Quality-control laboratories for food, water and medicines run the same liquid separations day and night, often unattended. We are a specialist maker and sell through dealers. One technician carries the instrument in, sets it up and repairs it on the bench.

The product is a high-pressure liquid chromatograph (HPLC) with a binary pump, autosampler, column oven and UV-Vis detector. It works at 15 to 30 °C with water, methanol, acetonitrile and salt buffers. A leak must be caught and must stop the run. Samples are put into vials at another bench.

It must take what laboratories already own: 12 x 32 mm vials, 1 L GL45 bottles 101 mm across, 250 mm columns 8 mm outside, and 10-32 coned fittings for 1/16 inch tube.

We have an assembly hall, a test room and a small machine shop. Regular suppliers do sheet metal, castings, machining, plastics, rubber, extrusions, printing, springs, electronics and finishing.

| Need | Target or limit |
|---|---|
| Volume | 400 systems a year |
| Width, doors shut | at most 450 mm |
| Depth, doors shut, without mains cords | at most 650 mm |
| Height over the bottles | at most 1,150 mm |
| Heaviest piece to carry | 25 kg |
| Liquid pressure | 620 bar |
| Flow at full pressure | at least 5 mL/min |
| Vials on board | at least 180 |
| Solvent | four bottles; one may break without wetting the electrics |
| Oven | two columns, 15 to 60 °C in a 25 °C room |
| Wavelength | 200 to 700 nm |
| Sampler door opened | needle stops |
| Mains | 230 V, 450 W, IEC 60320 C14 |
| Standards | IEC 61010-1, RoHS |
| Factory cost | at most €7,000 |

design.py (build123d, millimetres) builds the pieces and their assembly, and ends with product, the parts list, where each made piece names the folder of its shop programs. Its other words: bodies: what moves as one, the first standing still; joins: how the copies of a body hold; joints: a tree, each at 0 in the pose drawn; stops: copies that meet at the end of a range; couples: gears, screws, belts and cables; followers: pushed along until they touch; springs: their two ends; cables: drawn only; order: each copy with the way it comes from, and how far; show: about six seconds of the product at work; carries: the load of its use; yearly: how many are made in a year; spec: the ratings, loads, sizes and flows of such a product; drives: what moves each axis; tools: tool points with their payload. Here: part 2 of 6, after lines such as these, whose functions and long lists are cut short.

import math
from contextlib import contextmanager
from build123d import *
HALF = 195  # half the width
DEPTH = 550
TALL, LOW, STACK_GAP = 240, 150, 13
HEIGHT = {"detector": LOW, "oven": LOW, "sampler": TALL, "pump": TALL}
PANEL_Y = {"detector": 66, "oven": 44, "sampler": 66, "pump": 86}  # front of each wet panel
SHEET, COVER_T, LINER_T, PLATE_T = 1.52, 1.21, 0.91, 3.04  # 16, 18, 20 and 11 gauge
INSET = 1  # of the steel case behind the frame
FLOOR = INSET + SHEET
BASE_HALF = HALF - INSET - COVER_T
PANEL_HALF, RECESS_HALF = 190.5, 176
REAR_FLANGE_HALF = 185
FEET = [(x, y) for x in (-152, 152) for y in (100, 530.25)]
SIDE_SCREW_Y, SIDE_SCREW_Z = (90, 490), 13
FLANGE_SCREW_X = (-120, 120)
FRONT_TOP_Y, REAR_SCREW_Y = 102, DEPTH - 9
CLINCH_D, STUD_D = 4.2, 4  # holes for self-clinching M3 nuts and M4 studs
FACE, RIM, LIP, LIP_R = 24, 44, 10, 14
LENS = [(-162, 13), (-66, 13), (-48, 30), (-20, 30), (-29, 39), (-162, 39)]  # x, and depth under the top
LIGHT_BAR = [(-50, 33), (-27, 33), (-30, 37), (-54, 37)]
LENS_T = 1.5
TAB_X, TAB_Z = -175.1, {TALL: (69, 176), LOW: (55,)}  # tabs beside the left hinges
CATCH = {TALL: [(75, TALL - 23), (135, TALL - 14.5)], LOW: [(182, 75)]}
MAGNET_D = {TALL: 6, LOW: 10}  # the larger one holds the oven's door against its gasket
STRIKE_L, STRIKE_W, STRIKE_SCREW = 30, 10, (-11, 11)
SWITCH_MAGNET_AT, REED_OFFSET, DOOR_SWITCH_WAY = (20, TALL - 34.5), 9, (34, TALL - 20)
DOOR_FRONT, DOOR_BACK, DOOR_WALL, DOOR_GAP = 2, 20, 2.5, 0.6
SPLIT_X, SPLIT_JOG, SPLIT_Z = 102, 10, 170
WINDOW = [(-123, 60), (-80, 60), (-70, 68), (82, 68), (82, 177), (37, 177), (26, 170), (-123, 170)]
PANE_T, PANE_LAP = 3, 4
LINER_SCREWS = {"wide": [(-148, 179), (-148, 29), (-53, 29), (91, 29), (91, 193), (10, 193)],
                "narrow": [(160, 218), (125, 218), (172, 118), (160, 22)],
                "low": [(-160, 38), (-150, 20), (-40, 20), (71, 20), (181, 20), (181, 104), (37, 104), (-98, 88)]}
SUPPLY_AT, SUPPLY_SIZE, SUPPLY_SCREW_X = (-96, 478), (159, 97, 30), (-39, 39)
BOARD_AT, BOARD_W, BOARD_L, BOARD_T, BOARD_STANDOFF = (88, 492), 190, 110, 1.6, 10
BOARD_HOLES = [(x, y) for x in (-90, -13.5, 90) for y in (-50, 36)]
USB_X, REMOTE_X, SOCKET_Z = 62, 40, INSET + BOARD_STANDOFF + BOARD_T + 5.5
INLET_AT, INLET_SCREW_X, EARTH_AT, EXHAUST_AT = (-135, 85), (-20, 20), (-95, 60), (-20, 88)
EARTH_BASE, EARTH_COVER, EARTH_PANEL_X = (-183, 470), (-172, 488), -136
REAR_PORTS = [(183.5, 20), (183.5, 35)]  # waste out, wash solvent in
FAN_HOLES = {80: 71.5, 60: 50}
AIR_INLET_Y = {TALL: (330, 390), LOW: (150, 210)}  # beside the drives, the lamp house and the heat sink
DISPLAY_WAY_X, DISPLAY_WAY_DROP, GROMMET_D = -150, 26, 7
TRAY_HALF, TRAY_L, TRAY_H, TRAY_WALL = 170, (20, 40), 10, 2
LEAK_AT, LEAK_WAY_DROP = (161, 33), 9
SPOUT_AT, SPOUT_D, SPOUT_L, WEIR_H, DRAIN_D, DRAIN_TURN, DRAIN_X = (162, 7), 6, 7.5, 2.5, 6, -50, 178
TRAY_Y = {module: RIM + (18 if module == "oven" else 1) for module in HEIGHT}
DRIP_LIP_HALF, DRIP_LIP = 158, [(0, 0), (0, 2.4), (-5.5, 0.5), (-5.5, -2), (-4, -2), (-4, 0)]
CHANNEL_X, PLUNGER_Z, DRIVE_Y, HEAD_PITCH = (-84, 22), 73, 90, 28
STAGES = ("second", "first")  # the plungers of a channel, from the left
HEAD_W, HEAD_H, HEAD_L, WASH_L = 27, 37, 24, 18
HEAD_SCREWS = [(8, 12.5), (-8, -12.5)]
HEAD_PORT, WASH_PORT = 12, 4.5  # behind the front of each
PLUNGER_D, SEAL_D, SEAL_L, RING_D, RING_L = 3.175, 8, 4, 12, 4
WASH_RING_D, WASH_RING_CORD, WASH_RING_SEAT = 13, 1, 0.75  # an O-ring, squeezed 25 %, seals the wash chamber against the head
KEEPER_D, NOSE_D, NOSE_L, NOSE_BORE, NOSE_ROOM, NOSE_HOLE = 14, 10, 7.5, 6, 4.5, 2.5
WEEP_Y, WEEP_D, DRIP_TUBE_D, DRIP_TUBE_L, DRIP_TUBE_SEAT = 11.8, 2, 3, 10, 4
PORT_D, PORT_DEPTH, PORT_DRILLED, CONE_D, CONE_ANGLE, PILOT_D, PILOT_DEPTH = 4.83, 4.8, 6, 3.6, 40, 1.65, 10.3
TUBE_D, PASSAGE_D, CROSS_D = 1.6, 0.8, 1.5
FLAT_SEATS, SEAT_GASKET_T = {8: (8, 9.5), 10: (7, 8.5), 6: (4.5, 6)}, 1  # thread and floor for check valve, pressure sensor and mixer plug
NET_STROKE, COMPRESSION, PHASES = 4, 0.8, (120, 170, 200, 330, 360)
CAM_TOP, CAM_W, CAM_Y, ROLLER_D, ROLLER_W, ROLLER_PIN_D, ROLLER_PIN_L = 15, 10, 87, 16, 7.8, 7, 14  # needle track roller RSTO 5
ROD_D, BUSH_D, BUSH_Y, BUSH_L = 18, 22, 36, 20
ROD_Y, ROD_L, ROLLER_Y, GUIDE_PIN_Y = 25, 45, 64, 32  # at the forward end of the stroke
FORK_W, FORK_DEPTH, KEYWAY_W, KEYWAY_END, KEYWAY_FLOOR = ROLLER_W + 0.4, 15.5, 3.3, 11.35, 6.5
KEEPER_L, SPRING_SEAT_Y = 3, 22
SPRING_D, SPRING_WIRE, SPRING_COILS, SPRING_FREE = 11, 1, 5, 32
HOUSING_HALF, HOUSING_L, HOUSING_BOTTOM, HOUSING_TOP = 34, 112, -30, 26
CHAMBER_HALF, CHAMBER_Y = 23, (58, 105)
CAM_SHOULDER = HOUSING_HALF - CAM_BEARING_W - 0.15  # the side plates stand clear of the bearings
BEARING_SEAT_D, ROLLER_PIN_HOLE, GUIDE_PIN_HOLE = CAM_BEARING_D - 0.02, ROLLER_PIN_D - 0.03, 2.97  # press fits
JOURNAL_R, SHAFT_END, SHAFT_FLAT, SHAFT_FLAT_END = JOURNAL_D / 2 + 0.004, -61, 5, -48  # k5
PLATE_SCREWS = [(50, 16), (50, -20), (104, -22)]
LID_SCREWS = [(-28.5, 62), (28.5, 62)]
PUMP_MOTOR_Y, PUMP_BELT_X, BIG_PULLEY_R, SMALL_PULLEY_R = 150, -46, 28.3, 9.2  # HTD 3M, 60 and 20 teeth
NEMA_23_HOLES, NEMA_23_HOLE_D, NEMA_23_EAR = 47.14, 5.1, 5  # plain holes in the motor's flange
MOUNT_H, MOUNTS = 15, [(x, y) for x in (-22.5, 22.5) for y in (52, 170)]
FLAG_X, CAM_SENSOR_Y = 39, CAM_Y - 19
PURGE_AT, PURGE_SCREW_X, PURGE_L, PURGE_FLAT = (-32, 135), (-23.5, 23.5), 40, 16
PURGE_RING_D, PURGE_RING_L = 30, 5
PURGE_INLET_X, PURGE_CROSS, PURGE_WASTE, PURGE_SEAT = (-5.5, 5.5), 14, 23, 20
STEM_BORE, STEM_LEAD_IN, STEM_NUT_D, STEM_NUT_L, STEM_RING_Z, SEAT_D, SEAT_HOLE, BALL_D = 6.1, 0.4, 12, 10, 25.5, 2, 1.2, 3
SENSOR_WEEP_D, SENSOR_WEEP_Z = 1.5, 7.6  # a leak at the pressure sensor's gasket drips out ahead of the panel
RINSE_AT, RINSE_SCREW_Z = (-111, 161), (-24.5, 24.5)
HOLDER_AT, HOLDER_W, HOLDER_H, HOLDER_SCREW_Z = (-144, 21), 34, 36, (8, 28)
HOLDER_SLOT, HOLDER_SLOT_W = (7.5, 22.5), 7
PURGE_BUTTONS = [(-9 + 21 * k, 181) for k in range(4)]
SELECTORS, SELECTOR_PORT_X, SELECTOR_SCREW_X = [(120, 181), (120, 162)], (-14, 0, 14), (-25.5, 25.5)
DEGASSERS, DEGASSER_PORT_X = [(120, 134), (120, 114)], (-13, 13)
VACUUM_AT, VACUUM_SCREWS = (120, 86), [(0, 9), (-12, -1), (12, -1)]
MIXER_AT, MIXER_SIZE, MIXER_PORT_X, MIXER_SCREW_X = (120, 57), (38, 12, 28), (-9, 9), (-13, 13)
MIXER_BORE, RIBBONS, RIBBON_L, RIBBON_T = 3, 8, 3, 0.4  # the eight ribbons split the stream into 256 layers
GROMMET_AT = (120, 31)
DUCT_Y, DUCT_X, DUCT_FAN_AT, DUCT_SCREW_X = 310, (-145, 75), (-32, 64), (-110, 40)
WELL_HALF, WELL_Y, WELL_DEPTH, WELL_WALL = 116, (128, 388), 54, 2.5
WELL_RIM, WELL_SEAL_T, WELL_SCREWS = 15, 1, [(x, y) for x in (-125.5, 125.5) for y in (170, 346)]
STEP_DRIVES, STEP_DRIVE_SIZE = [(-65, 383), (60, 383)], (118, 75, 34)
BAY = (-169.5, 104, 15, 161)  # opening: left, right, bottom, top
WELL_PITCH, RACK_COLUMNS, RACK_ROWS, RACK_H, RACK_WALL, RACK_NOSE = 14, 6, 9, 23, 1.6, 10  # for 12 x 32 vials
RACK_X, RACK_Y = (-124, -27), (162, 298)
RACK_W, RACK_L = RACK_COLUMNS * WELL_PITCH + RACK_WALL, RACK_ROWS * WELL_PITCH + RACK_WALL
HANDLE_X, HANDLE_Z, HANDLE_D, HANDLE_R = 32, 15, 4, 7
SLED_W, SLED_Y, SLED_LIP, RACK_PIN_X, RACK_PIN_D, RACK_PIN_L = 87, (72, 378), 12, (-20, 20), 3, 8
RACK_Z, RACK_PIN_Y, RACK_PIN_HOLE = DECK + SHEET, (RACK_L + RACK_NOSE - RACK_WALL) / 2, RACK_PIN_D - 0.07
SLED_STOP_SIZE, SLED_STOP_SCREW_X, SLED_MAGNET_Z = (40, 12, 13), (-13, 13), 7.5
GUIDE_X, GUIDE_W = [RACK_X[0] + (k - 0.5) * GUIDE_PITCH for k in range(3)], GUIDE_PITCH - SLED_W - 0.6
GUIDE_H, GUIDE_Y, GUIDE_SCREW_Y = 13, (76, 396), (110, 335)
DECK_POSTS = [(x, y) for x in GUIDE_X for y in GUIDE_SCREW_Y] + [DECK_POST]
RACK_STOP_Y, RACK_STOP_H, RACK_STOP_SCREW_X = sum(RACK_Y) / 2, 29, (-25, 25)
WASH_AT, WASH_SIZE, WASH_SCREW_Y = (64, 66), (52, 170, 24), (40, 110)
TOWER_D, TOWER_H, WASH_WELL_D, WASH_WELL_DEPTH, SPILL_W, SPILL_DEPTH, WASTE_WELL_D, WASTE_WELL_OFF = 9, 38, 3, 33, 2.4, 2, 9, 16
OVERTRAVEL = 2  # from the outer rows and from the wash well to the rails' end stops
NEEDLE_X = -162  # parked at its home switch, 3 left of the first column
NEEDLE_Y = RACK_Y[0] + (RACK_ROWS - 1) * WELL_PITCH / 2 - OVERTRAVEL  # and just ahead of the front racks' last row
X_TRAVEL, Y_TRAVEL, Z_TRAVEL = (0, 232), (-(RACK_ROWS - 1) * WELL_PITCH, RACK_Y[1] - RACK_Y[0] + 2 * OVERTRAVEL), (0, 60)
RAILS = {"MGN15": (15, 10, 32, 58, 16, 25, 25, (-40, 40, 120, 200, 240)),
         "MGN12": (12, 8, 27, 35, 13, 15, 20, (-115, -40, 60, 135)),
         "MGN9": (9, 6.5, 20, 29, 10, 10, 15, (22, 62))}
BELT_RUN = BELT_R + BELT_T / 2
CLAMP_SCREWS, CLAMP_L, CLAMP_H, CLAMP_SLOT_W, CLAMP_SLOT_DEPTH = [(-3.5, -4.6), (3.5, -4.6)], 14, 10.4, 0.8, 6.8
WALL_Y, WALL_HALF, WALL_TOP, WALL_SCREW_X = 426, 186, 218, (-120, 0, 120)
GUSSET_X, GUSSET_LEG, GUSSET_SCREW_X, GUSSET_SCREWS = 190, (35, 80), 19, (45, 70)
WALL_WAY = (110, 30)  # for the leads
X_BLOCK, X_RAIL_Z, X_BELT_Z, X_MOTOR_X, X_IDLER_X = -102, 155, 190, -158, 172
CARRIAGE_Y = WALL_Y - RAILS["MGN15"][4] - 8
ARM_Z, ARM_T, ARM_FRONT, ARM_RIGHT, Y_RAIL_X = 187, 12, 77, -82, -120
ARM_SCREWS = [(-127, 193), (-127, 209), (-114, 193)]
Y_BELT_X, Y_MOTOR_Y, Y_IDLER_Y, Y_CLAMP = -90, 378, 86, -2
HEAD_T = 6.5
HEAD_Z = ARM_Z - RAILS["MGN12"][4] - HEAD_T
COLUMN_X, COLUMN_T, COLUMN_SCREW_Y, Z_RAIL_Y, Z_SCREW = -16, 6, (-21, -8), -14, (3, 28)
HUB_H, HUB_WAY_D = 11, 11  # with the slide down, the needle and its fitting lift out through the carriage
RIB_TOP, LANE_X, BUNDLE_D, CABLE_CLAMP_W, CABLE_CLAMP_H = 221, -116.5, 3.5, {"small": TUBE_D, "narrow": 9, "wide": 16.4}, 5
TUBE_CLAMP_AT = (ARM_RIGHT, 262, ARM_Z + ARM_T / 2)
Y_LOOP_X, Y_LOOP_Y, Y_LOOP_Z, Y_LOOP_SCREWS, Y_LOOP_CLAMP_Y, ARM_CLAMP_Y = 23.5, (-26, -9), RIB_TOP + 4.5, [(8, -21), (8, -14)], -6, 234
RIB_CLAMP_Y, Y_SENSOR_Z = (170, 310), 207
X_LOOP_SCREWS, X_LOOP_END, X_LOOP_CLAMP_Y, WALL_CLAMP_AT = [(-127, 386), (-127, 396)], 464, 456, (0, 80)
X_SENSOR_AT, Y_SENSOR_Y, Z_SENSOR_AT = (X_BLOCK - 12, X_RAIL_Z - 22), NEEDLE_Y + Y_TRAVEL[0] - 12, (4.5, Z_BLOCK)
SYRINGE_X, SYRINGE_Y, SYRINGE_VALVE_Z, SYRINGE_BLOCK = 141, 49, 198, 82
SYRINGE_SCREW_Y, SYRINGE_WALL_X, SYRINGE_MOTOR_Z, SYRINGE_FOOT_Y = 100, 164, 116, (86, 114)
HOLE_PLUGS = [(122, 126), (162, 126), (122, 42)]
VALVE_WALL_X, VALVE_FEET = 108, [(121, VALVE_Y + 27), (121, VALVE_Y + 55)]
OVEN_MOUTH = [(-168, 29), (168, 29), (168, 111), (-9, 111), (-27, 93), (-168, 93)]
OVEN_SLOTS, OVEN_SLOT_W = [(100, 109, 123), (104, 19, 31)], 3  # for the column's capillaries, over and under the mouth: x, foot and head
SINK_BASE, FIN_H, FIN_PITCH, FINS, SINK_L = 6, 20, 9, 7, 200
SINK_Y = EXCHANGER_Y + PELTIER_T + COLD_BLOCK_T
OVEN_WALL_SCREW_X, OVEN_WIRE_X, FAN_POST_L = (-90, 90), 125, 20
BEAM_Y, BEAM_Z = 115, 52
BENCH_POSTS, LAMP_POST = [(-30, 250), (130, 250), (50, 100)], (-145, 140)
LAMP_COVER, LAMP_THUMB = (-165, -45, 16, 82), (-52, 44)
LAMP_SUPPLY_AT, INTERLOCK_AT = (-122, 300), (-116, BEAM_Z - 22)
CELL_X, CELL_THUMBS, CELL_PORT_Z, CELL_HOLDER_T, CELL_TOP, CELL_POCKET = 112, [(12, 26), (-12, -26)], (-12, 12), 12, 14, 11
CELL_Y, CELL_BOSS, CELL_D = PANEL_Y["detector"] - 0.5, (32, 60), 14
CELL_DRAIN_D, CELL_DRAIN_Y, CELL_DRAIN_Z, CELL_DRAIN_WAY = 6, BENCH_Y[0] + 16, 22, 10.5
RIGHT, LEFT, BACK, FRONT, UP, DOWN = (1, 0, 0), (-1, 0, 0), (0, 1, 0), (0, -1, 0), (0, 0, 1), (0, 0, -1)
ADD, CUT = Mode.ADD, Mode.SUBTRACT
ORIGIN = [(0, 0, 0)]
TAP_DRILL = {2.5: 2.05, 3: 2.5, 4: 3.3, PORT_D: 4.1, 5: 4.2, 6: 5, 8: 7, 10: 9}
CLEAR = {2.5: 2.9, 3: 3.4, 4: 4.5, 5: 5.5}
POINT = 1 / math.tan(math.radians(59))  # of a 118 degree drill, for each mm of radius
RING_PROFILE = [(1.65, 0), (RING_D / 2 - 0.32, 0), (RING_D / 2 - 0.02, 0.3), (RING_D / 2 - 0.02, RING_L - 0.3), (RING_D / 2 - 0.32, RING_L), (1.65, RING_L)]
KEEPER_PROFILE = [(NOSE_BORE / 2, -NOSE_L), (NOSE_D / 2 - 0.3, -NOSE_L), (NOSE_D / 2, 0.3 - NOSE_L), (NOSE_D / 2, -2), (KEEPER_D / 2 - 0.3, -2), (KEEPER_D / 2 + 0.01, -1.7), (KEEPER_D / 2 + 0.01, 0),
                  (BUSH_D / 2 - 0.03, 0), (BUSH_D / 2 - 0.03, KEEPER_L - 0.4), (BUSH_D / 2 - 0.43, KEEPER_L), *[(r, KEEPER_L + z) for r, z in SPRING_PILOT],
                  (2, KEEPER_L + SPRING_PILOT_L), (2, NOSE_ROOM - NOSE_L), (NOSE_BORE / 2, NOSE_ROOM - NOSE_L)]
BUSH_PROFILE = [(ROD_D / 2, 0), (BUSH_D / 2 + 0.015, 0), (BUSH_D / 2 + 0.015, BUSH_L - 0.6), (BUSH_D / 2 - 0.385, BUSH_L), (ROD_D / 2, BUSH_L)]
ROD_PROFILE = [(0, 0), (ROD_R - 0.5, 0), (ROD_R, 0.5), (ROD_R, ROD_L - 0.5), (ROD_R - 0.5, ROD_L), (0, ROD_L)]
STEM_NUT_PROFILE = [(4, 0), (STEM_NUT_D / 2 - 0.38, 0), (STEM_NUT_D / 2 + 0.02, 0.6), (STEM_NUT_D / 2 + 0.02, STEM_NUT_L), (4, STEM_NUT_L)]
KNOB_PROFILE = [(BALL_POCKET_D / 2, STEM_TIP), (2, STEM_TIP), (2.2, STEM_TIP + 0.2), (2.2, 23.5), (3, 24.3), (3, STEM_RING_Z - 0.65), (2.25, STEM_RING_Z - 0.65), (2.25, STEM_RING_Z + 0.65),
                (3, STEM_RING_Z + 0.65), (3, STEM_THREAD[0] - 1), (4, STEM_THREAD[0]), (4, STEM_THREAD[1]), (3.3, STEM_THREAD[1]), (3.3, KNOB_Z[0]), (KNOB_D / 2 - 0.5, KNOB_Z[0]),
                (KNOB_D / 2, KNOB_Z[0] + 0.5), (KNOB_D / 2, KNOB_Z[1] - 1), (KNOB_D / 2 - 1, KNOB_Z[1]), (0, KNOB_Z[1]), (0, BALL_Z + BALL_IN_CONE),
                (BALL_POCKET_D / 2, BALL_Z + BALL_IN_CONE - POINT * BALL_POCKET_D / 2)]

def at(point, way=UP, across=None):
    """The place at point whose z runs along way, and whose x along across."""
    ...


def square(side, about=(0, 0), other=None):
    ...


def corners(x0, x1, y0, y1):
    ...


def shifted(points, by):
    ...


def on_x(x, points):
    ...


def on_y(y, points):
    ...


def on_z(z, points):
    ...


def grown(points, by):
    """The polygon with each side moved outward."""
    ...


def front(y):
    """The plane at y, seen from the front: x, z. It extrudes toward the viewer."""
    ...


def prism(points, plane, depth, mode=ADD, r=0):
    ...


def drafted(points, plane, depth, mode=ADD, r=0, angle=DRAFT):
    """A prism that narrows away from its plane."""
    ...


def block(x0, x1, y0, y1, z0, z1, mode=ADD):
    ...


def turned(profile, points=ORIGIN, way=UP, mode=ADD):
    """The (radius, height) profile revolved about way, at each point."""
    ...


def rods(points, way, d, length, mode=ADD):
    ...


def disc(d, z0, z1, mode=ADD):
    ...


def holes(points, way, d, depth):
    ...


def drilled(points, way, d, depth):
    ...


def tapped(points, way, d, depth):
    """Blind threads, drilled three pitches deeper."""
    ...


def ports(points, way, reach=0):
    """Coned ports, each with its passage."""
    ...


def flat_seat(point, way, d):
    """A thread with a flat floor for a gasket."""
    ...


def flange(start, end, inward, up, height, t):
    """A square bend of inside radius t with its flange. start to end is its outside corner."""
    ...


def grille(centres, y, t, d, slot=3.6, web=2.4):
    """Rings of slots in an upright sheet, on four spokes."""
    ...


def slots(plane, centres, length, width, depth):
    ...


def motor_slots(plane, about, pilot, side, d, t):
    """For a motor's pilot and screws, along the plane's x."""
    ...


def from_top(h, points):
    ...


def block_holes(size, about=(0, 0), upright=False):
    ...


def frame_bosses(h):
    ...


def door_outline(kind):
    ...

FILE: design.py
def make_liner(kind):
    h = LOW if kind == "low" else TALL
    low, edge, right = LIP + DOOR_GAP + DOOR_WALL + 0.5, HALF - DOOR_WALL - 0.7, SPLIT_X - DOOR_WALL - 0.5
    with BuildPart() as liner:
        if kind == "narrow":
            prism(grown(door_outline(kind), -DOOR_WALL - 0.5), front(DOOR_BACK), LINER_T, r=1)
            prism(corners(CATCH[TALL][1][0] - 10, CATCH[TALL][1][0] + 10, h - 20, h - LIP - DOOR_GAP - 0.3), front(DOOR_BACK), LINER_T, r=1)
        else:
            right = right if kind == "wide" else edge
            prism([(-edge, low), (right, low), *from_top(h, [(right, 38), (2, 38), (-14, 53), (-edge, 53)])], front(DOOR_BACK), LINER_T, r=1.5)
            for z in TAB_Z[h]:
                prism(corners(-HALF - 2, TAB_X + 7, z - 14, z + 14), front(DOOR_BACK), LINER_T, CUT, r=2)
        if kind == "low":
            x, z = CATCH[LOW][0]
            prism(corners(x - STRIKE_W / 2 - 1, HALF + 2, z - STRIKE_L / 2 - 1, z + STRIKE_L / 2 + 1), front(DOOR_BACK), LINER_T, CUT, r=1)
        if kind == "wide":
            prism(grown(WINDOW, PANE_LAP + 2.8), front(DOOR_BACK), LINER_T, CUT, r=1)
        holes(on_y(DOOR_BACK, LINER_SCREWS[kind]), FRONT, CLEAR[3], LINER_T)
    return liner.part


def make_strike():
    with BuildPart() as strike:
        prism(square(STRIKE_L, other=STRIKE_W), Plane.XY, SHEET, r=2)
        holes([(x, 0, 0) for x in STRIKE_SCREW], UP, CLEAR[3], SHEET)
    return strike.part


def make_door_window():
    with BuildPart() as pane:
        prism(grown(WINDOW, PANE_LAP - 0.7), front(DOOR_FRONT + DOOR_WALL), -PANE_T, r=3)
    return pane.part


def make_display_lens():
    with BuildPart() as lens:
        prism(from_top(0, LENS), front(FACE), -LENS_T, r=0.8)
        prism(grown(from_top(0, [(x, drop - 0.8) for x, drop in LIGHT_BAR]), 0.15), front(FACE), -LENS_T, CUT, r=0.5)
    return lens.part


def make_light_guide():
    with BuildPart() as guide:
        prism(from_top(0, [(x, drop - 0.8) for x, drop in LIGHT_BAR]), front(FACE + LENS_T), 2, r=0.5)
    return guide.part


# ---------------------------------------------------------------- steel cases
def gusset_screws(corner, way):
    return [(side * (GUSSET_X - GUSSET_SCREW_X), corner + way * u) for side in (-1, 1) for u in GUSSET_SCREWS]


def base_holes(module):
    """Holes in a base for what its module carries, by diameter."""
    return {
        "pump": {CLEAR[4]: [p for x in CHANNEL_X for p in shifted(MOUNTS, (x, DRIVE_Y))],
                 CLEAR[3]: [(x, DUCT_Y + 11) for x in DUCT_SCREW_X] + [p for middle in STEP_DRIVES for p in across(SUPPLY_SCREW_X, middle)]},
        "sampler": {CLINCH_D: DECK_POSTS, CLEAR[4]: [*[(x, WALL_Y - 14) for x in WALL_SCREW_X], *gusset_screws(WALL_Y, -1), *[(SYRINGE_WALL_X + 16, y) for y in SYRINGE_FOOT_Y], *VALVE_FEET]},
        "oven": {CLEAR[4]: [(x, SINK_Y + SINK_BASE + 16) for x in OVEN_WALL_SCREW_X]},
        "detector": {CLEAR[4]: [*BENCH_POSTS, LAMP_POST], CLEAR[3]: shifted([(x, 0) for x in SUPPLY_SCREW_X], LAMP_SUPPLY_AT)},
    }[module]


def flange_screws(module):
    return [(x, y) for y in (PANEL_Y[module] + 10, REAR_SCREW_Y) for x in FLANGE_SCREW_X]


def spout_at(module):
    return (SPOUT_AT[0], TRAY_Y[module] + SPOUT_AT[1])


def make_base(module):
    with BuildPart() as base:
        block(-BASE_HALF + 2 * SHEET, BASE_HALF - 2 * SHEET, RIM, DEPTH, INSET, FLOOR)
        for side in (-1, 1):
            flange((side * BASE_HALF, RIM, INSET), (side * BASE_HALF, DEPTH, INSET), (-side, 0, 0), UP, 21, SHEET)
        holes(on_x(-HALF, [(y, SIDE_SCREW_Z) for y in SIDE_SCREW_Y]), RIGHT, CLINCH_D, 2 * HALF)
        holes(on_z(INSET, FEET), UP, CLINCH_D, SHEET)
        holes(on_z(INSET, [EARTH_BASE]), UP, STUD_D, SHEET)
        holes(on_z(INSET, [spout_at(module)]), UP, SPOUT_D + 0.6, SHEET)
        holes(on_z(INSET, flange_screws(module) + shifted([(x, 0) for x in SUPPLY_SCREW_X], SUPPLY_AT)), UP, CLEAR[3], SHEET)
        holes(on_z(INSET, shifted(BOARD_HOLES, BOARD_AT)), UP, CLINCH_D, SHEET)
        for d, points in base_holes(module).items():
            holes(on_z(INSET, points), UP, d, SHEET)
    return base.part


def cover_screws():
    return [(x, y) for y in (FRONT_TOP_Y, REAR_SCREW_Y) for x in FLANGE_SCREW_X]


def make_cover(h, well=False):
    half, top, t = HALF - INSET, h - INSET, COVER_T
    with BuildPart() as cover:
        block(-half + 2 * t, half - 2 * t, RIM + 0.2, DEPTH, top - t, top)
        for side in (-1, 1):
            flange((side * half, RIM + 0.2, top), (side * half, DEPTH, top), (-side, 0, 0), DOWN, top - INSET, t)
        holes(on_x(-HALF, [(y, SIDE_SCREW_Z) for y in SIDE_SCREW_Y]), RIGHT, CLEAR[3], 2 * HALF)
        holes(on_z(top, cover_screws()), DOWN, CLEAR[3], t)
        holes(on_z(top, [EARTH_COVER]), DOWN, STUD_D, t)
        slots(Plane.YZ.offset(-HALF), [(y, 40 + 9 * k) for y in AIR_INLET_Y[h] for k in range(6)], 50, 4, 2 * HALF)  # air inlets
        if well:
            prism(grown(corners(-WELL_HALF, WELL_HALF, *WELL_Y), 0.5), Plane.XY.offset(top), -t, CUT, r=10.5)
            holes(on_z(top, WELL_SCREWS), DOWN, CLINCH_D, t)
    return cover.part


def make_rear_panel(h):
    top, t, y = h - INSET - COVER_T, SHEET, DEPTH - SHEET
    with BuildPart() as panel:
        block(-PANEL_HALF, PANEL_HALF, y, DEPTH, FLOOR + 2 * t, top - 2 * t)
        flange((-REAR_FLANGE_HALF, DEPTH, FLOOR), (REAR_FLANGE_HALF, DEPTH, FLOOR), UP, FRONT, 16, t)
        flange((-REAR_FLANGE_HALF, DEPTH, top), (REAR_FLANGE_HALF, DEPTH, top), DOWN, FRONT, 50, t)
        holes(on_z(0, [(x, REAR_SCREW_Y) for x in FLANGE_SCREW_X]), UP, CLINCH_D, h)
        grille([EXHAUST_AT], y, t, 76)
        holes(on_y(y, square(FAN_HOLES[80], EXHAUST_AT)), BACK, 5.2, t)
        prism(square(28, INLET_AT, 48), front(y), -t, CUT, r=1)  # IEC 60320 C14 inlet module
        holes(on_y(y, shifted([(x, 0) for x in INLET_SCREW_X], INLET_AT)), BACK, CLINCH_D, t)
        holes(on_y(y, [EARTH_AT]), BACK, STUD_D, t)
        if h == TALL:
            holes(on_y(y, REAR_PORTS), BACK, GROMMET_D, t)
        for x in (USB_X, REMOTE_X):  # USB B plug, and three-pole terminal plug of 3.81 pitch
            prism(square(15, (BOARD_AT[0] + x, SOCKET_Z), 13), front(y), -t, CUT, r=1)
    return panel.part


def display_way(module):
    y = PANEL_Y[module]
    return (DISPLAY_WAY_X, y, HEIGHT[module] - DISPLAY_WAY_DROP + (8 if y == RIM else 0))


def panel_nuts(module):
    """Where screws go into a wet panel's face."""
    return {
        "pump": [LEAK_AT, *across(PURGE_SCREW_X, PURGE_AT), *upright(RINSE_SCREW_Z, RINSE_AT), *[p for s in SELECTORS for p in across(SELECTOR_SCREW_X, s)]],
        "sampler": [LEAK_AT, *across((-10, 10), (SYRINGE_X, SYRINGE_VALVE_Z))],
        "oven": [],
        "detector": [LEAK_AT, LAMP_THUMB],
    }[module]


def wet_panel(module):
    """The blank panel: set back between two cheeks, with flanges for frame, base and cover."""
    h, y, t = HEIGHT[module], PANEL_Y[module], SHEET
    top = h - INSET - COVER_T
    z0, z1 = FLOOR + 2 * t, top - 2 * t
    with BuildPart() as panel:
        if y == RIM:
            block(-PANEL_HALF, PANEL_HALF, y, y + t, z0, z1)
        else:
            block(-RECESS_HALF + 2 * t, RECESS_HALF - 2 * t, y, y + t, z0, z1)
            for side in (-1, 1):
                x = side * RECESS_HALF
                flange((x, y + t, z0), (x, y + t, z1), (-side, 0, 0), FRONT, y - RIM - t, t)
                flange((x - side * t, RIM, z0), (x - side * t, RIM, z1), BACK, (side, 0, 0), PANEL_HALF - RECESS_HALF + t, t)
        flange((-146, y, FLOOR), (146, y, FLOOR), UP, BACK, 17, t)
        flange((-168, y, top), (168, y, top), DOWN, BACK, FRONT_TOP_Y + 10 - y, t)
        holes(on_z(FLOOR, flange_screws(module)[:2]), UP, CLINCH_D, t)
        holes([(EARTH_PANEL_X, y + 10, FLOOR)], UP, STUD_D, t)
        holes(on_z(top, cover_screws()[:2]), DOWN, CLINCH_D, t)
        holes(on_y(RIM, frame_bosses(h)), BACK, 3.8, t)
        holes([display_way(module)], BACK, GROMMET_D, t)
        if y != RIM:
            holes(on_y(y, panel_nuts(module)), BACK, CLINCH_D, t)
            holes([(LEAK_AT[0], y, LEAK_AT[1] - LEAK_WAY_DROP)], BACK, 5, t)
    return panel.part


def across(xs, about):
    return shifted([(x, 0) for x in xs], about)


def upright(zs, about):
    return shifted([(0, z) for z in zs], about)


def make_pump_panel():
    y, t = PANEL_Y["pump"], SHEET
    with BuildPart() as panel:
        add(wet_panel("pump"))
        for x in CHANNEL_X:
            prism(square(HEAD_PITCH + HEAD_W + 3, (x, PLUNGER_Z), HEAD_H + 3), front(y), -t, CUT, r=3)
        for middle in SELECTORS:
            prism(square(41, middle, 10.6), front(y), -t, CUT, r=1)
        for d, points in {
            CLEAR[3]: upright(HOLDER_SCREW_Z, HOLDER_AT) + shifted(VACUUM_SCREWS, VACUUM_AT) + across(MIXER_SCREW_X, MIXER_AT),
            12.2: PURGE_BUTTONS + [p for s in DEGASSERS for p in across(DEGASSER_PORT_X, s)],
            GROMMET_D: [GROMMET_AT], 24: [PURGE_AT], 29: [RINSE_AT],
        }.items():
            holes(on_y(y, points), BACK, d, t)
    return panel.part


def make_sampler_panel():
    y, t = PANEL_Y["sampler"], SHEET
    with BuildPart() as panel:
        add(wet_panel("sampler"))
        prism(corners(*BAY), front(y), -t, CUT, r=1.5)
        prism(corners(SYRINGE_X - 5.5, SYRINGE_X + 5.5, 18, 94), front(y), -t, CUT, r=4)
        holes(on_y(y, HOLE_PLUGS), BACK, 9, t)
        holes([(SYRINGE_X, y, SYRINGE_VALVE_Z)], BACK, 6, t)
        holes(on_y(y, [DOOR_SWITCH_WAY]), BACK, GROMMET_D, t)
    return panel.part


def make_oven_panel():
    with BuildPart() as panel:
        add(wet_panel("oven"))
        prism(OVEN_MOUTH, front(RIM), -SHEET, CUT, r=2)
        for x, foot, head in OVEN_SLOTS:
            prism(corners(x - OVEN_SLOT_W / 2, x + OVEN_SLOT_W / 2, foot, head), front(RIM), -SHEET, CUT, r=1)
    return panel.part


def make_detector_panel():
    y, t = PANEL_Y["detector"], SHEET
    with BuildPart() as panel:
        add(wet_panel("detector"))
        prism(corners(LAMP_COVER[0] + 8, LAMP_THUMB[0] - 7, BEAM_Z - 27, BEAM_Z + 27), front(y), -t, CUT, r=4)
        prism(grown(square(CELL_BOSS[0], (CELL_X, BEAM_Z), CELL_BOSS[1]), 1.5), front(y), -t, CUT, r=4)
        prism(square(CELL_DRAIN_WAY, (CELL_X, CELL_DRAIN_Z), 8), front(y), -t, CUT, r=2)
    return panel.part


def spout(point):
    turned([(0, 0), (SPOUT_D / 2, 0), (SPOUT_D / 2 - 0.1, SPOUT_L), (0, SPOUT_L)], [point], DOWN)


def spout_bore(point, top):
    turned([(0, top), (1.95, top), (1.8, -SPOUT_L), (0, -SPOUT_L)], [point], UP, CUT)


def tray_body(length, wall=0):
    with BuildPart() as body:
        drafted(grown(corners(-TRAY_HALF, TRAY_HALF, 0, length), -wall), Plane.XY.offset(TRAY_H), wall - TRAY_H, r=5 - wall, angle=3)
        if not wall:
            spout((*SPOUT_AT, 0))
    return body.part


def make_drip_tray(length):
    with BuildPart() as tray:
        add(tray_body(length))
        add(tray_body(length, TRAY_WALL), mode=CUT)
        turned([(0, 0), (3.3, 0), (3.1, WEIR_H), (0, WEIR_H)], [(*SPOUT_AT, TRAY_WALL)])
        spout_bore((*SPOUT_AT, 0), TRAY_WALL + WEIR_H)
    return tray.part


def make_drip_lip():
    with BuildPart() as lip:
        prism(DRIP_LIP, Plane.YZ.offset(-DRIP_LIP_HALF), 2 * DRIP_LIP_HALF)
    return lip.part


def bottle_tray_body():
    well = corners(-WELL_HALF, WELL_HALF, *WELL_Y)
    with BuildPart() as body:
        drafted(well, Plane.XY, -WELL_DEPTH, r=10, angle=2)
        drafted(grown(well, WELL_RIM), Plane.XY.offset(WELL_WALL), -WELL_WALL, r=10 + WELL_RIM)
    return body.part


def make_bottle_tray():  # a closed basin over the pump's electrics; round the bottles it holds 1.3 L, more than one of them
    with BuildPart() as tray:
        add(bottle_tray_body())
        drafted(grown(corners(-WELL_HALF, WELL_HALF, *WELL_Y), -WELL_WALL), Plane.XY.offset(WELL_WALL), -WELL_DEPTH, CUT, r=10 - WELL_WALL, angle=2)
        holes(on_z(0, WELL_SCREWS), UP, CLEAR[3], WELL_WALL)
    return tray.part


def make_well_seal():  # keeps a spill on the cover out of the pump
    well = corners(-WELL_HALF, WELL_HALF, *WELL_Y)
    with BuildPart() as seal:
        prism(grown(well, 5.5), Plane.XY, WELL_SEAL_T, r=15.5)
        prism(grown(well, 0.5), Plane.XY, WELL_SEAL_T, CUT, r=10.5)
    return seal.part


def make_controller_board():
    with BuildPart() as board:
        prism(square(BOARD_W, other=BOARD_L), Plane.XY, BOARD_T)
        holes(on_z(0, BOARD_HOLES), UP, 3.2, BOARD_T)
    return board.part


# ---------------------------------------------------------------- pump: each piece about its plunger or the middle of its channel, y to the back
def make_head():
    with BuildPart() as head:
        prism(square(HEAD_W, other=HEAD_H), front(HEAD_L), HEAD_L, r=3)
        holes(on_y(0, HEAD_SCREWS), BACK, CLEAR[5], HEAD_L)
        holes(on_y(0, HEAD_SCREWS), BACK, 9, 5)
        # support ring, seal and pumping chamber
        holes([(0, HEAD_L, 0)], FRONT, RING_D, RING_L / 2)
        holes([(0, HEAD_L, 0)], FRONT, SEAL_D, RING_L / 2 + SEAL_L)
        drilled([(0, HEAD_L, 0)], FRONT, 3.5, 15)
        ports([(0, HEAD_PORT, HEAD_H / 2)], DOWN, HEAD_H / 2)
        flat_seat((0, HEAD_PORT, -HEAD_H / 2), UP, 8)
        drilled([(0, HEAD_PORT, -HEAD_H / 2)], UP, CROSS_D, HEAD_H / 2)
    return head.part

def make_wash_housing():
    with BuildPart() as housing:
        prism(square(HEAD_W, other=HEAD_H), front(WASH_L), WASH_L, r=3)
        holes(on_y(0, HEAD_SCREWS), BACK, CLEAR[5], WASH_L)
        holes(ORIGIN, BACK, WASH_RING_D + 2 * WASH_RING_CORD, WASH_RING_SEAT)
        holes(ORIGIN, BACK, RING_D, RING_L / 2)
        holes(ORIGIN, BACK, 5, WASH_L)
        holes([(0, WASH_L, 0)], FRONT, KEEPER_D, NOSE_L)
        holes([(0, WASH_L, 0)], FRONT, SEAL_D, NOSE_L + SEAL_L)
        holes([(0, WEEP_Y, -HEAD_H / 2)], UP, DRIP_TUBE_D + 0.1, DRIP_TUBE_SEAT)
        holes([(0, WEEP_Y, -HEAD_H / 2)], UP, WEEP_D, HEAD_H / 2)
        for side in (-1, 1):  # for the barbs of the seal wash, which seal on their flanges
            tapped([(0, WASH_PORT, side * HEAD_H / 2)], (0, 0, -side), PORT_D, 5.5)
            drilled([(0, WASH_PORT, side * HEAD_H / 2)], (0, 0, -side), CROSS_D, HEAD_H / 2)
    return housing.part


def make_support_ring():  # takes the 2.6 kN with which the pressure pushes the seal back
    with BuildPart() as ring:
        turned(RING_PROFILE)
    return ring.part


def make_keeper():  # holds the wash seal, seats the spring and centres the head on the housing
    with BuildPart() as keeper:
        turned(KEEPER_PROFILE)
        for way in (RIGHT, LEFT, BACK, FRONT):
            holes([(0, 0, NOSE_ROOM / 2 - NOSE_L)], way, NOSE_HOLE, NOSE_D / 2)
    return keeper.part


def make_drip_tube():
    with BuildPart() as tube:
        turned(corners(WEEP_D / 2, DRIP_TUBE_D / 2, 0, DRIP_TUBE_L))
    return tube.part


def make_plunger_spring(length):
    with BuildPart() as spring:
        turned(corners(SPRING_D / 2 - SPRING_WIRE, SPRING_D / 2, 0, length))
    return spring.part


def make_guide_bush():  # porous and filled with oil, so that it lubricates itself
    with BuildPart() as bush:
        turned(BUSH_PROFILE)
    return bush.part


def make_push_rod():
    r, roller = ROD_D / 2, ROLLER_Y - ROD_Y
    with BuildPart() as rod:
        turned(ROD_PROFILE)
        block(-FORK_W / 2, FORK_W / 2, -r, r, ROD_L - FORK_DEPTH, ROD_L, CUT)
        holes([(-r, 0, roller)], RIGHT, ROLLER_PIN_HOLE, 2 * r)
        with BuildSketch(front(KEYWAY_FLOOR)):  # keyway for the guide pin
            SlotCenterToCenter(2 * KEYWAY_END, KEYWAY_W, rotation=90)
        extrude(amount=-3, mode=CUT)
    return rod.part


def camshaft_profile(stock=0):
    shoulder, r, step = CAM_SHOULDER, JOURNAL_R + stock, -HOUSING_HALF - 1
    small, land = JOURNAL_R - 0.5, 0.5 + stock
    return [(0, SHAFT_END), (5.5, SHAFT_END), (5.99, SHAFT_END + 0.5), (5.99, step), (small, step), (r, step + land), (r, -shoulder), (9.5, -shoulder),
            (9.5, shoulder), (r, shoulder), (r, FLAG_X - land), (small, FLAG_X), (0, FLAG_X)]


def plunger_travel(stage, angle):
    """How far a plunger has come forward since the cam's zero. stage: "first" or "second"."""
    refilled, compressed, running, slowing, turn = PHASES
    ramp = running - compressed

    def eased(start, end):
        u = min(max((angle - start) / (end - start), 0), 1)
        return u - math.sin(2 * math.pi * u) / (2 * math.pi)

    def ramped(start):
        past = max(angle - start, 0)
        return past ** 2 / (2 * ramp) if past < ramp else past - ramp / 2

    delivered = NET_STROKE * (ramped(compressed) - ramped(slowing)) / (slowing - compressed)
    if stage == "second":
        return NET_STROKE * angle / turn - delivered
    return delivered + COMPRESSION * eased(refilled, compressed) - (NET_STROKE + COMPRESSION) * eased(0, refilled)


def plunger_ends(stage):
    """The rearmost and foremost travel."""
    travels = [plunger_travel(stage, angle) for angle in range(360)]
    return round(min(travels), 2), round(max(travels), 2)


def spring_fitted(stage):
    return SPRING_SEAT_Y - KEEPER_L + plunger_ends(stage)[1]


def cam_outline(stage):
    """What the roller touches, every five degrees; it stands on the cam's -x side."""
    top = CAM_TOP + ROLLER_D / 2 - plunger_ends(stage)[1]

    def centre(angle):
        return Vector(-top - plunger_travel(stage, angle % 360), 0).rotate(Axis.Z, -angle)

    points = [centre(a) + (centre(a + 0.1) - centre(a - 0.1)).normalized().rotate(Axis.Z, -90) * ROLLER_D / 2 for a in range(360, 0, -5)]
    return Spline(*points, periodic=True, mode=Mode.PRIVATE)


def make_camshaft(stock=0):
    """Along z. Two cams between two journals, on which stock is left for grinding.."""
    with BuildPart() as shaft:
        turned(camshaft_profile(stock))
        for side, stage in zip((-1, 1), STAGES):
            with BuildSketch(Plane.XY.offset((side * HEAD_PITCH - CAM_W) / 2)):
                with BuildLine():
                    add(cam_outline(stage))
                make_face()
            extrude(amount=CAM_W, dir=UP)
        block(-7, 7, SHAFT_FLAT, 7, SHAFT_END, SHAFT_FLAT_END, CUT)  # flat for the pulley's screw
        tapped([(0, 0, FLAG_X)], DOWN, 4, 8)
    return shaft.part


def make_cam_flag():
    with BuildPart() as flag:
        with BuildSketch():
            Circle(13.5)
            with Locations((0, 13)):
                Rectangle(6, 10, mode=CUT)
            Circle(CLEAR[4] / 2, mode=CUT)
        extrude(amount=SHEET)
    return flag.part


def make_drive_housing():
    axes = [(-HEAD_PITCH / 2, 0), (HEAD_PITCH / 2, 0)]
    with BuildPart() as housing:
        block(-HOUSING_HALF, HOUSING_HALF, 0, HOUSING_L, HOUSING_BOTTOM, HOUSING_TOP)
        prism(corners(-CHAMBER_HALF, CHAMBER_HALF, *CHAMBER_Y), Plane.XY.offset(HOUSING_TOP), -HOUSING_TOP - 19, CUT, r=7)
        holes([(-HOUSING_HALF, CAM_Y, 0)], RIGHT, BEARING_SEAT_D, 2 * HOUSING_HALF)
        holes(on_y(0, axes), BACK, BUSH_D, CHAMBER_Y[0] + 7)
        tapped(on_y(0, [p for a in axes for p in shifted(HEAD_SCREWS, a)]), BACK, 5, 15)
        holes([(x, GUIDE_PIN_Y, HOUSING_TOP) for x, _ in axes], DOWN, GUIDE_PIN_HOLE, HOUSING_TOP)
        tapped(on_z(HOUSING_TOP, LID_SCREWS), DOWN, 3, 6)
        tapped(on_x(-HOUSING_HALF, PLATE_SCREWS), RIGHT, 4, 6.5)
        tapped(on_x(HOUSING_HALF, PLATE_SCREWS), LEFT, 4, 6.5)
    return housing.part


def make_side_plate(side):
    """Bearing cap and leg of a drive. The left one carries the motor, the right one the home sensor.."""
    t, foot, y0, y1 = PLATE_T, FLOOR + MOUNT_H - PLUNGER_Z, 40, PUMP_MOTOR_Y + 32
    inner, outer = side * HOUSING_HALF, side * (HOUSING_HALF + t)
    with BuildPart() as plate:
        profile = corners(y0, y1, foot + 2 * t, 32) if side < 0 else [(y0, foot + 2 * t), (y1, foot + 2 * t), (y1, -34), (HOUSING_L + 6, -34), (HOUSING_L, -28), (HOUSING_L, HOUSING_TOP), (y0, HOUSING_TOP)]
        prism(profile, Plane.YZ.offset(inner), side * t)
        flange((outer, y0, foot), (outer, y1, foot), UP, (-side, 0, 0), 21, t)
        holes(on_z(foot, [p for p in MOUNTS if p[0] * side > 0]), UP, CLEAR[4], t)
        holes(on_x(inner, PLATE_SCREWS), (side, 0, 0), CLEAR[4], t)
        holes([(inner, CAM_Y, 0)], (side, 0, 0), 27, t)
        if side < 0:
            motor_slots(Plane.YZ.offset(outer), (PUMP_MOTOR_Y, 0), 38.3, NEMA_23_HOLES, 4, t)  # NEMA 23
        else:
            holes([(inner, CAM_SENSOR_Y, 0)], RIGHT, 3, t)
    return plate.part


def make_drive_lid():
    with BuildPart() as lid:
        prism(corners(-HOUSING_HALF + 0.5, HOUSING_HALF - 0.5, CHAMBER_Y[0] - 6, HOUSING_L - 1), Plane.XY, SHEET, r=3)
        holes(on_z(0, LID_SCREWS), UP, CLEAR[3], SHEET)
    return lid.part


def make_drive_duct():
    (x0, x1), top = DUCT_X, 122
    with BuildPart() as duct:
        block(x0, x1, DUCT_Y, DUCT_Y + SHEET, FLOOR + 2 * SHEET, top - 2 * SHEET)
        flange((x0, DUCT_Y, FLOOR), (x1, DUCT_Y, FLOOR), UP, BACK, 18, SHEET)
        flange((x0, DUCT_Y + SHEET, top), (x1, DUCT_Y + SHEET, top), DOWN, FRONT, 105, SHEET)
        holes([(x, DUCT_Y + 11, FLOOR) for x in DUCT_SCREW_X], UP, CLINCH_D, SHEET)
        holes(on_y(DUCT_Y, [DUCT_FAN_AT]), BACK, 76, SHEET)
        holes(on_y(DUCT_Y, square(FAN_HOLES[80], DUCT_FAN_AT)[::2]), BACK, 5.2, SHEET)
    return duct.part


# the purge body and the mixer stand on z = 0, with z toward the viewer
def make_purge_body():
    with BuildPart() as body:
        with BuildSketch():
            Circle(22)
            SlotCenterToCenter(2 * PURGE_SCREW_X[1], 10)
        extrude(amount=4)
        fillet([e for e in body.edges().filter_by(Axis.Z) if 3 < abs(e.center().Y) < 6 and abs(e.center().X) < 23], 4)
        with BuildSketch():
            Circle(19)
            Rectangle(2 * PURGE_FLAT, 2 * PURGE_FLAT, mode=Mode.INTERSECT)
        extrude(amount=PURGE_L - PURGE_RING_L)
        disc(PURGE_RING_D, 0, PURGE_L)
        holes([(x, 0, 0) for x in PURGE_SCREW_X], UP, CLEAR[3], 4)
        # both channels meet in a cross passage, under the seat and over the pressure sensor
        ports([(x, PURGE_FLAT, PURGE_CROSS) for x in PURGE_INLET_X], FRONT, PURGE_FLAT)
        ports([(0, -PURGE_FLAT, z) for z in (PURGE_CROSS, PURGE_WASTE)], BACK, PURGE_FLAT)
        ports([(-PURGE_FLAT, 0, PURGE_CROSS)], RIGHT)
        drilled([(-PURGE_FLAT, 0, PURGE_CROSS)], RIGHT, CROSS_D, PURGE_FLAT + PURGE_INLET_X[1] + 0.5)
        flat_seat(ORIGIN[0], UP, 10)
        holes([(0, -PURGE_FLAT, SENSOR_WEEP_Z)], BACK, SENSOR_WEEP_D, PURGE_FLAT)
        holes(ORIGIN, UP, SEAT_HOLE, PURGE_SEAT)
        turned([(0, 0), (SEAT_D / 2, 0), (0, POINT * SEAT_D / 2)], [(0, 0, PURGE_SEAT)], DOWN, CUT)
        # the nut's seat, and under it the smooth bore of the O-ring with its lead-in
        holes([(0, 0, PURGE_L)], DOWN, STEM_NUT_D, STEM_NUT_L)
        holes([(0, 0, PURGE_L)], DOWN, STEM_BORE, PURGE_L - PURGE_SEAT)
        turned([(0, 0), (STEM_BORE / 2 + STEM_LEAD_IN, 0), (STEM_BORE / 2, 0.7), (0, 0.7)], [(0, 0, PURGE_L - STEM_NUT_L)], DOWN, CUT)
    return body.part


def make_stem_nut():  # bronze, so that the stainless stem does not gall
    with BuildPart() as nut:
        turned(STEM_NUT_PROFILE)
    return nut.part


def make_purge_knob():  # its rim is knurled and drawn plain
    with BuildPart() as knob:
        turned(KNOB_PROFILE)
    return knob.part


def make_mixer():
    w, h, deep = MIXER_SIZE
    mouth = (-w / 2, 0, deep / 2)
    with BuildPart() as mixer:
        prism(square(w, other=h), Plane.XY, deep, r=2)
        ports([(x, 0, deep) for x in MIXER_PORT_X], DOWN, deep / 2)
        tapped(on_z(0, [(x, 0) for x in MIXER_SCREW_X]), UP, 3, 5.5)
        flat_seat(mouth, RIGHT, 6)
        drilled([mouth], RIGHT, MIXER_BORE, FLAT_SEATS[6][1] + RIBBONS * RIBBON_L)  # mixing chamber, 140 microlitres round its element
    return mixer.part


def make_bottle_holder():
    with BuildPart() as holder:
        prism(corners(-HOLDER_W / 2, HOLDER_W / 2, -HOLDER_W - 5, 0), Plane.XY, HOLDER_H, r=4)
        holes([(0, -HOLDER_W / 2 - 5, HOLDER_H)], DOWN, 29, HOLDER_H - 3)
        slots(Plane((0, -HOLDER_W - 5, 0), UP, BACK), [(sum(HOLDER_SLOT) / 2, 0)], HOLDER_SLOT[1] - HOLDER_SLOT[0] + HOLDER_SLOT_W, HOLDER_SLOT_W, 5)
        holes([(0, 0, z) for z in HOLDER_SCREW_Z], FRONT, 3, 9)
    return holder.part


# ---------------------------------------------------------------- autosampler
def rack_body():
    with BuildPart() as body:
        drafted(corners(-RACK_W / 2, RACK_W / 2, -RACK_L / 2 - RACK_NOSE, RACK_L / 2), Plane.XY.offset(RACK_H), -RACK_H, angle=0.6)
    return body.part


def make_rack(drill=True):
    cell, floor = WELL_PITCH - RACK_WALL, 2
    with BuildPart() as rack:
        add(rack_body())
        with GridLocations(WELL_PITCH, WELL_PITCH, RACK_COLUMNS, RACK_ROWS):
            drafted(square(cell), Plane.XY.offset(RACK_H), floor - RACK_H, CUT, angle=0.6)
        drafted(corners(-RACK_W / 2 + RACK_WALL, RACK_W / 2 - RACK_WALL, -RACK_L / 2 - RACK_NOSE + RACK_WALL, -RACK_L / 2), Plane.XY.offset(RACK_H), floor - RACK_H, CUT, angle=0.6)
        holes([(x, -RACK_PIN_Y, 0) for x in RACK_PIN_X], UP, RACK_PIN_D + 0.4, floor)
        if drill:
            holes([(x, -RACK_L / 2 - RACK_NOSE, HANDLE_Z) for x in (-HANDLE_X, HANDLE_X)], BACK, HANDLE_D - 0.1, RACK_NOSE + 3)
    return rack.part


def handle_path():
    """Corners of the rack's wire handle, from the rack's nose."""
    half = [(HANDLE_X, RACK_NOSE + 1.4), (HANDLE_X, -7), (HANDLE_X - 11, -18)]
    return half + [(-x, y) for x, y in half[::-1]]


def make_rack_handle():
    with BuildPart() as handle:
        with BuildLine() as path:
            FilletPolyline(*handle_path(), radius=HANDLE_R)
        with BuildSketch(at((*handle_path()[0], 0), FRONT)):
            Circle(HANDLE_D / 2)
        sweep(path=path.line)
        chamfer(handle.faces().filter_by(GeomType.PLANE).edges(), 0.4)
    return handle.part


def rack_pins():
    return [(x, y) for y in (RACK_Y[0] - RACK_PIN_Y, RACK_Y[1] + RACK_PIN_Y) for x in RACK_PIN_X]


def make_rack_tray():  # of magnetic stainless steel; its front lip is the finger pull
    half, (y0, y1), t = SLED_W / 2, SLED_Y, SHEET
    with BuildPart() as tray:
        block(-half, half, y0 + 2 * t, y1 - 2 * t, 0, t)
        for y, inward in ((y0, BACK), (y1, FRONT)):
            flange((-half, y, 0), (half, y, 0), inward, UP, SLED_LIP, t)
        holes(on_z(0, rack_pins()), UP, RACK_PIN_HOLE, t)
        holes(on_z(0, across(RACK_STOP_SCREW_X, (0, RACK_STOP_Y))), UP, CLINCH_D, t)
    return tray.part


def sled_stop_at(x):
    return (x, SLED_Y[1] + SLED_STOP_SIZE[1] / 2)


def make_tray_stop():
    w, deep, h = SLED_STOP_SIZE
    with BuildPart() as stop:
        prism(square(w, other=deep), Plane.XY, h, r=2)
        holes([(0, -deep / 2, SLED_MAGNET_Z)], BACK, MAGNET_D[TALL] + 0.1, 5.1)
        tapped([(x, 0, 0) for x in SLED_STOP_SCREW_X], UP, 3, 8)
    return stop.part


def deck_screws():
    """For the wash block and the trays' stops."""
    return upright(WASH_SCREW_Y, WASH_AT) + [p for x in RACK_X for p in across(SLED_STOP_SCREW_X, sled_stop_at(x))]


def make_deck():
    with BuildPart() as deck:
        prism(corners(GUIDE_X[0] - 8, WASH_AT[0] + WASH_SIZE[0] / 2, PANEL_Y["sampler"] + 3, GUIDE_Y[1] + 2), Plane.XY, COVER_T, r=3)
        holes(on_z(0, DECK_POSTS + deck_screws()), UP, CLEAR[3], COVER_T)
    return deck.part


def make_rack_guide():
    with BuildPart() as guide:
        prism(corners(-GUIDE_W / 2, GUIDE_W / 2, *GUIDE_Y), Plane.XY, GUIDE_H, r=3)
        holes([(0, y, 0) for y in GUIDE_SCREW_Y], UP, CLEAR[3], GUIDE_H)
    return guide.part


def make_rack_stop():  # narrower than a rack, so that it misses the gates' scars
    with BuildPart() as stop:
        prism(square(RACK_W - 13, other=RACK_Y[1] - RACK_Y[0] - RACK_L - 0.4), Plane.XY, RACK_STOP_H, r=2)
        holes([(x, 0, 0) for x in RACK_STOP_SCREW_X], UP, CLEAR[3], RACK_STOP_H)
        holes([(x, 0, 0) for x in RACK_STOP_SCREW_X], UP, CLINCH_D + 0.2, BOARD_STANDOFF - 1)
    return stop.part


def wash_well():
    return (NEEDLE_X + X_TRAVEL[1] - OVERTRAVEL - WASH_AT[0], NEEDLE_Y - WASH_AT[1])


def make_wash_block(notch=True):
    (w, length, h), (x, y), basin = WASH_SIZE, wash_well(), 9
    with BuildPart() as wash:
        prism(corners(-w / 2, w / 2, 0, length), Plane.XY, h, r=3)
        prism(corners(-w / 2 + 3, w / 2 - 3, 3, length - 3), Plane.XY.offset(h), -basin, CUT, r=7)  # basin under the valve's body
        # the needle fills the wash well, which runs over into the basin and the waste well
        rods([(x, y, h - basin)], UP, TOWER_D, TOWER_H - h + basin)
        drilled([(x, y, TOWER_H)], DOWN, WASH_WELL_D, WASH_WELL_DEPTH)
        if notch:
            block(x - SPILL_W / 2, x + SPILL_W / 2, y - TOWER_D, y, TOWER_H - SPILL_DEPTH, TOWER_H, CUT)
        holes([(x, y - WASTE_WELL_OFF, h)], DOWN, WASTE_WELL_D, h - 3)
        holes([(w / 2, y - WASTE_WELL_OFF, 6)], LEFT, PORT_D, 5.5)
        drilled([(w / 2, y - WASTE_WELL_OFF, 6)], LEFT, TAP_DRILL[PORT_D], w / 2 - x)
        tapped([(0, v, 0) for v in WASH_SCREW_Y], UP, 3, 8)
    return wash.part


def rail_holes(size):
    return RAILS[size][7]


def make_gantry_wall():
    t = PLATE_T
    with BuildPart() as wall:
        block(-WALL_HALF + 2 * t, WALL_HALF - 2 * t, WALL_Y, WALL_Y + t, FLOOR + 2 * t, WALL_TOP - 2 * t)
        flange((-156, WALL_Y + t, FLOOR), (156, WALL_Y + t, FLOOR), UP, FRONT, 26, t)
        flange((-128, WALL_Y, WALL_TOP), (128, WALL_Y, WALL_TOP), DOWN, BACK, 30, t)
        for side in (-1, 1):
            flange((side * WALL_HALF, WALL_Y, 50), (side * WALL_HALF, WALL_Y, 160), (-side, 0, 0), BACK, 30, t)
        holes([(x, WALL_Y - 14, FLOOR) for x in WALL_SCREW_X], UP, 4, t)
        holes(on_y(WALL_Y, across(rail_holes("MGN15"), (X_BLOCK, X_RAIL_Z)) + [X_SENSOR_AT, *across([-clamp_ear("wide")], WALL_CLAMP_AT)]), BACK, 3, t)
        motor_slots(front(WALL_Y + t), (X_MOTOR_X, X_BELT_Z), 22.3, 31, 3, t)  # NEMA 17
        holes(on_y(WALL_Y, gusset_screws(FLOOR, 1)), BACK, CLEAR[4], t)
        holes([(X_IDLER_X, WALL_Y, X_BELT_Z)], BACK, 4, t)
        slots(front(WALL_Y + t), [WALL_WAY], 60, 20, t)
    return wall.part


def make_gantry_gusset():
    """Ties the wall to the floor beside the base's bend. Its legs are alike, so it serves both sides.."""
    t, (near, far) = PLATE_T, GUSSET_LEG
    with BuildPart() as gusset:
        prism([(-far, 2 * t), (-near, 2 * t), (-near, 12), (-12, near), (-2 * t, near), (-2 * t, far), (-26, far), (-far, 26)], Plane.YZ, t)
        flange((0, -far, 0), (0, -near, 0), UP, RIGHT, 30, t)
        flange((0, 0, near), (0, 0, far), FRONT, RIGHT, 30, t)
        holes([(GUSSET_SCREW_X, -u, 0) for u in GUSSET_SCREWS], UP, 4, t)
        holes([(GUSSET_SCREW_X, 0, u) for u in GUSSET_SCREWS], FRONT, 4, t)
    return gusset.part


def x_clamp_at():
    return (X_BLOCK, X_BELT_Z - BELT_RUN)


def make_x_carriage():
    with BuildPart() as carriage:
        prism([(-133, 128), (-82, 128), (-82, 200), (-112, RIB_TOP - 1), (-133, RIB_TOP - 1)], front(0), -8, r=3)
        prism(square(16, (X_BLOCK, x_clamp_at()[1] - 3), 13), front(8), -3, r=2)  # pad for the belt clamp
        holes(on_y(0, block_holes("MGN15", (X_BLOCK, X_RAIL_Z)) + shifted(CLAMP_SCREWS, x_clamp_at())), BACK, CLEAR[3], 11)
        holes(on_y(0, ARM_SCREWS), BACK, CLEAR[4], 8)
    return carriage.part


def make_y_arm():
    left, right, top = -132, ARM_RIGHT, ARM_Z + ARM_T
    with BuildPart() as arm:
        with BuildSketch(Plane.XY.offset(ARM_Z)) as plan:
            Polygon((left, ARM_FRONT), (right, ARM_FRONT), (right, Y_MOTOR_Y - 50), (-68, Y_MOTOR_Y - 24), (-68, CARRIAGE_Y), (left, CARRIAGE_Y), align=None)
            fillet([v for v in plan.vertices() if ARM_FRONT < v.Y < Y_MOTOR_Y], 15)
        extrude(amount=ARM_T)
        block(left, left + 10, ARM_FRONT, CARRIAGE_Y, top, RIB_TOP)  # rib
        tapped(on_z(RIB_TOP, X_LOOP_SCREWS), DOWN, 3, 6)
        tapped([(LANE_X + clamp_ear("narrow"), ARM_CLAMP_Y, top)], DOWN, 3, 5)
        motor_slots(Plane((Y_BELT_X, Y_MOTOR_Y, ARM_Z), BACK, UP), (0, 0), 22.3, 31, 3, ARM_T)  # NEMA 17
        holes([(Y_BELT_X, Y_IDLER_Y, ARM_Z)], UP, 4, ARM_T)
        tapped(on_z(ARM_Z, upright(rail_holes("MGN12"), (Y_RAIL_X, NEEDLE_Y))), UP, 3, 6)
        tapped(on_y(CARRIAGE_Y, ARM_SCREWS), FRONT, 4, 10)
        holes([(left, Y_SENSOR_Y, Y_SENSOR_Z)], RIGHT, 3, 10)
        tapped([(left, y, Y_SENSOR_Z - clamp_ear("narrow")) for y in RIB_CLAMP_Y], RIGHT, 3, 5)
        tapped([tuple(Vector(TUBE_CLAMP_AT) - Vector(BACK) * clamp_ear("small"))], LEFT, 3, 5)
    return arm.part


# the pieces of the needle's carriage are drawn about the needle
def y_clamp_screws():
    return [(Y_BELT_X - BELT_RUN - NEEDLE_X + v, Y_CLAMP - u) for u, v in CLAMP_SCREWS]


def make_y_carriage():
    left, right = COLUMN_X - COLUMN_T - 2, Y_BELT_X - NEEDLE_X - 3
    with BuildPart() as plate:
        prism([(left, -26), (right, -26), (right, 14), (25, 20), (25, Z_SCREW[1] + 21), (left, Z_SCREW[1] + 21)], Plane.XY, HEAD_T, r=5.2)
        holes(on_z(0, [Z_SCREW]), UP, 22.3, HEAD_T)  # NEMA 17
        holes(ORIGIN, UP, HUB_WAY_D, HEAD_T)
        holes(on_z(0, Y_LOOP_SCREWS), UP, 3, HEAD_T)
        column = [(COLUMN_X - COLUMN_T / 2, y) for y in COLUMN_SCREW_Y]
        holes(on_z(0, square(31, Z_SCREW) + block_holes("MGN12", (Y_RAIL_X - NEEDLE_X, 0), True) + y_clamp_screws() + column), UP, CLEAR[3], HEAD_T)
    return plate.part


def clamp_ear(kind):
    """From the middle of a cable clamp to its screw."""
    return CABLE_CLAMP_W[kind] / 2 + 4.5


def make_y_cable_arm():  # carries the moving end of the y loop over the arm's rib, and is the flag of its home switch
    t, x, (y0, y1), foot, top = SHEET, Y_LOOP_X, Y_LOOP_Y, HEAD_Z + HEAD_T, Y_LOOP_Z
    lane, y = LANE_X - NEEDLE_X, Y_LOOP_CLAMP_Y
    with BuildPart() as arm:
        block(x - t, x, y0, y1, foot + 2 * t, top - 2 * t)
        flange((x, y0, foot), (x, y1, foot), UP, LEFT, 20, t)
        flange((x - t, y0, top), (x - t, y1, top), DOWN, RIGHT, 12, t)
        prism([(x - t + 8, y0), (lane - 6, y0), (lane - 6, y - 6), (lane + 6, y - 6), (lane + 6, y + 6), (x - t + 8, y + 6)], Plane.XY.offset(top), -t)
        holes(on_z(foot, Y_LOOP_SCREWS), UP, CLEAR[3], t)
        holes([(lane - clamp_ear("narrow"), y, top)], DOWN, 3, t)
    return arm.part
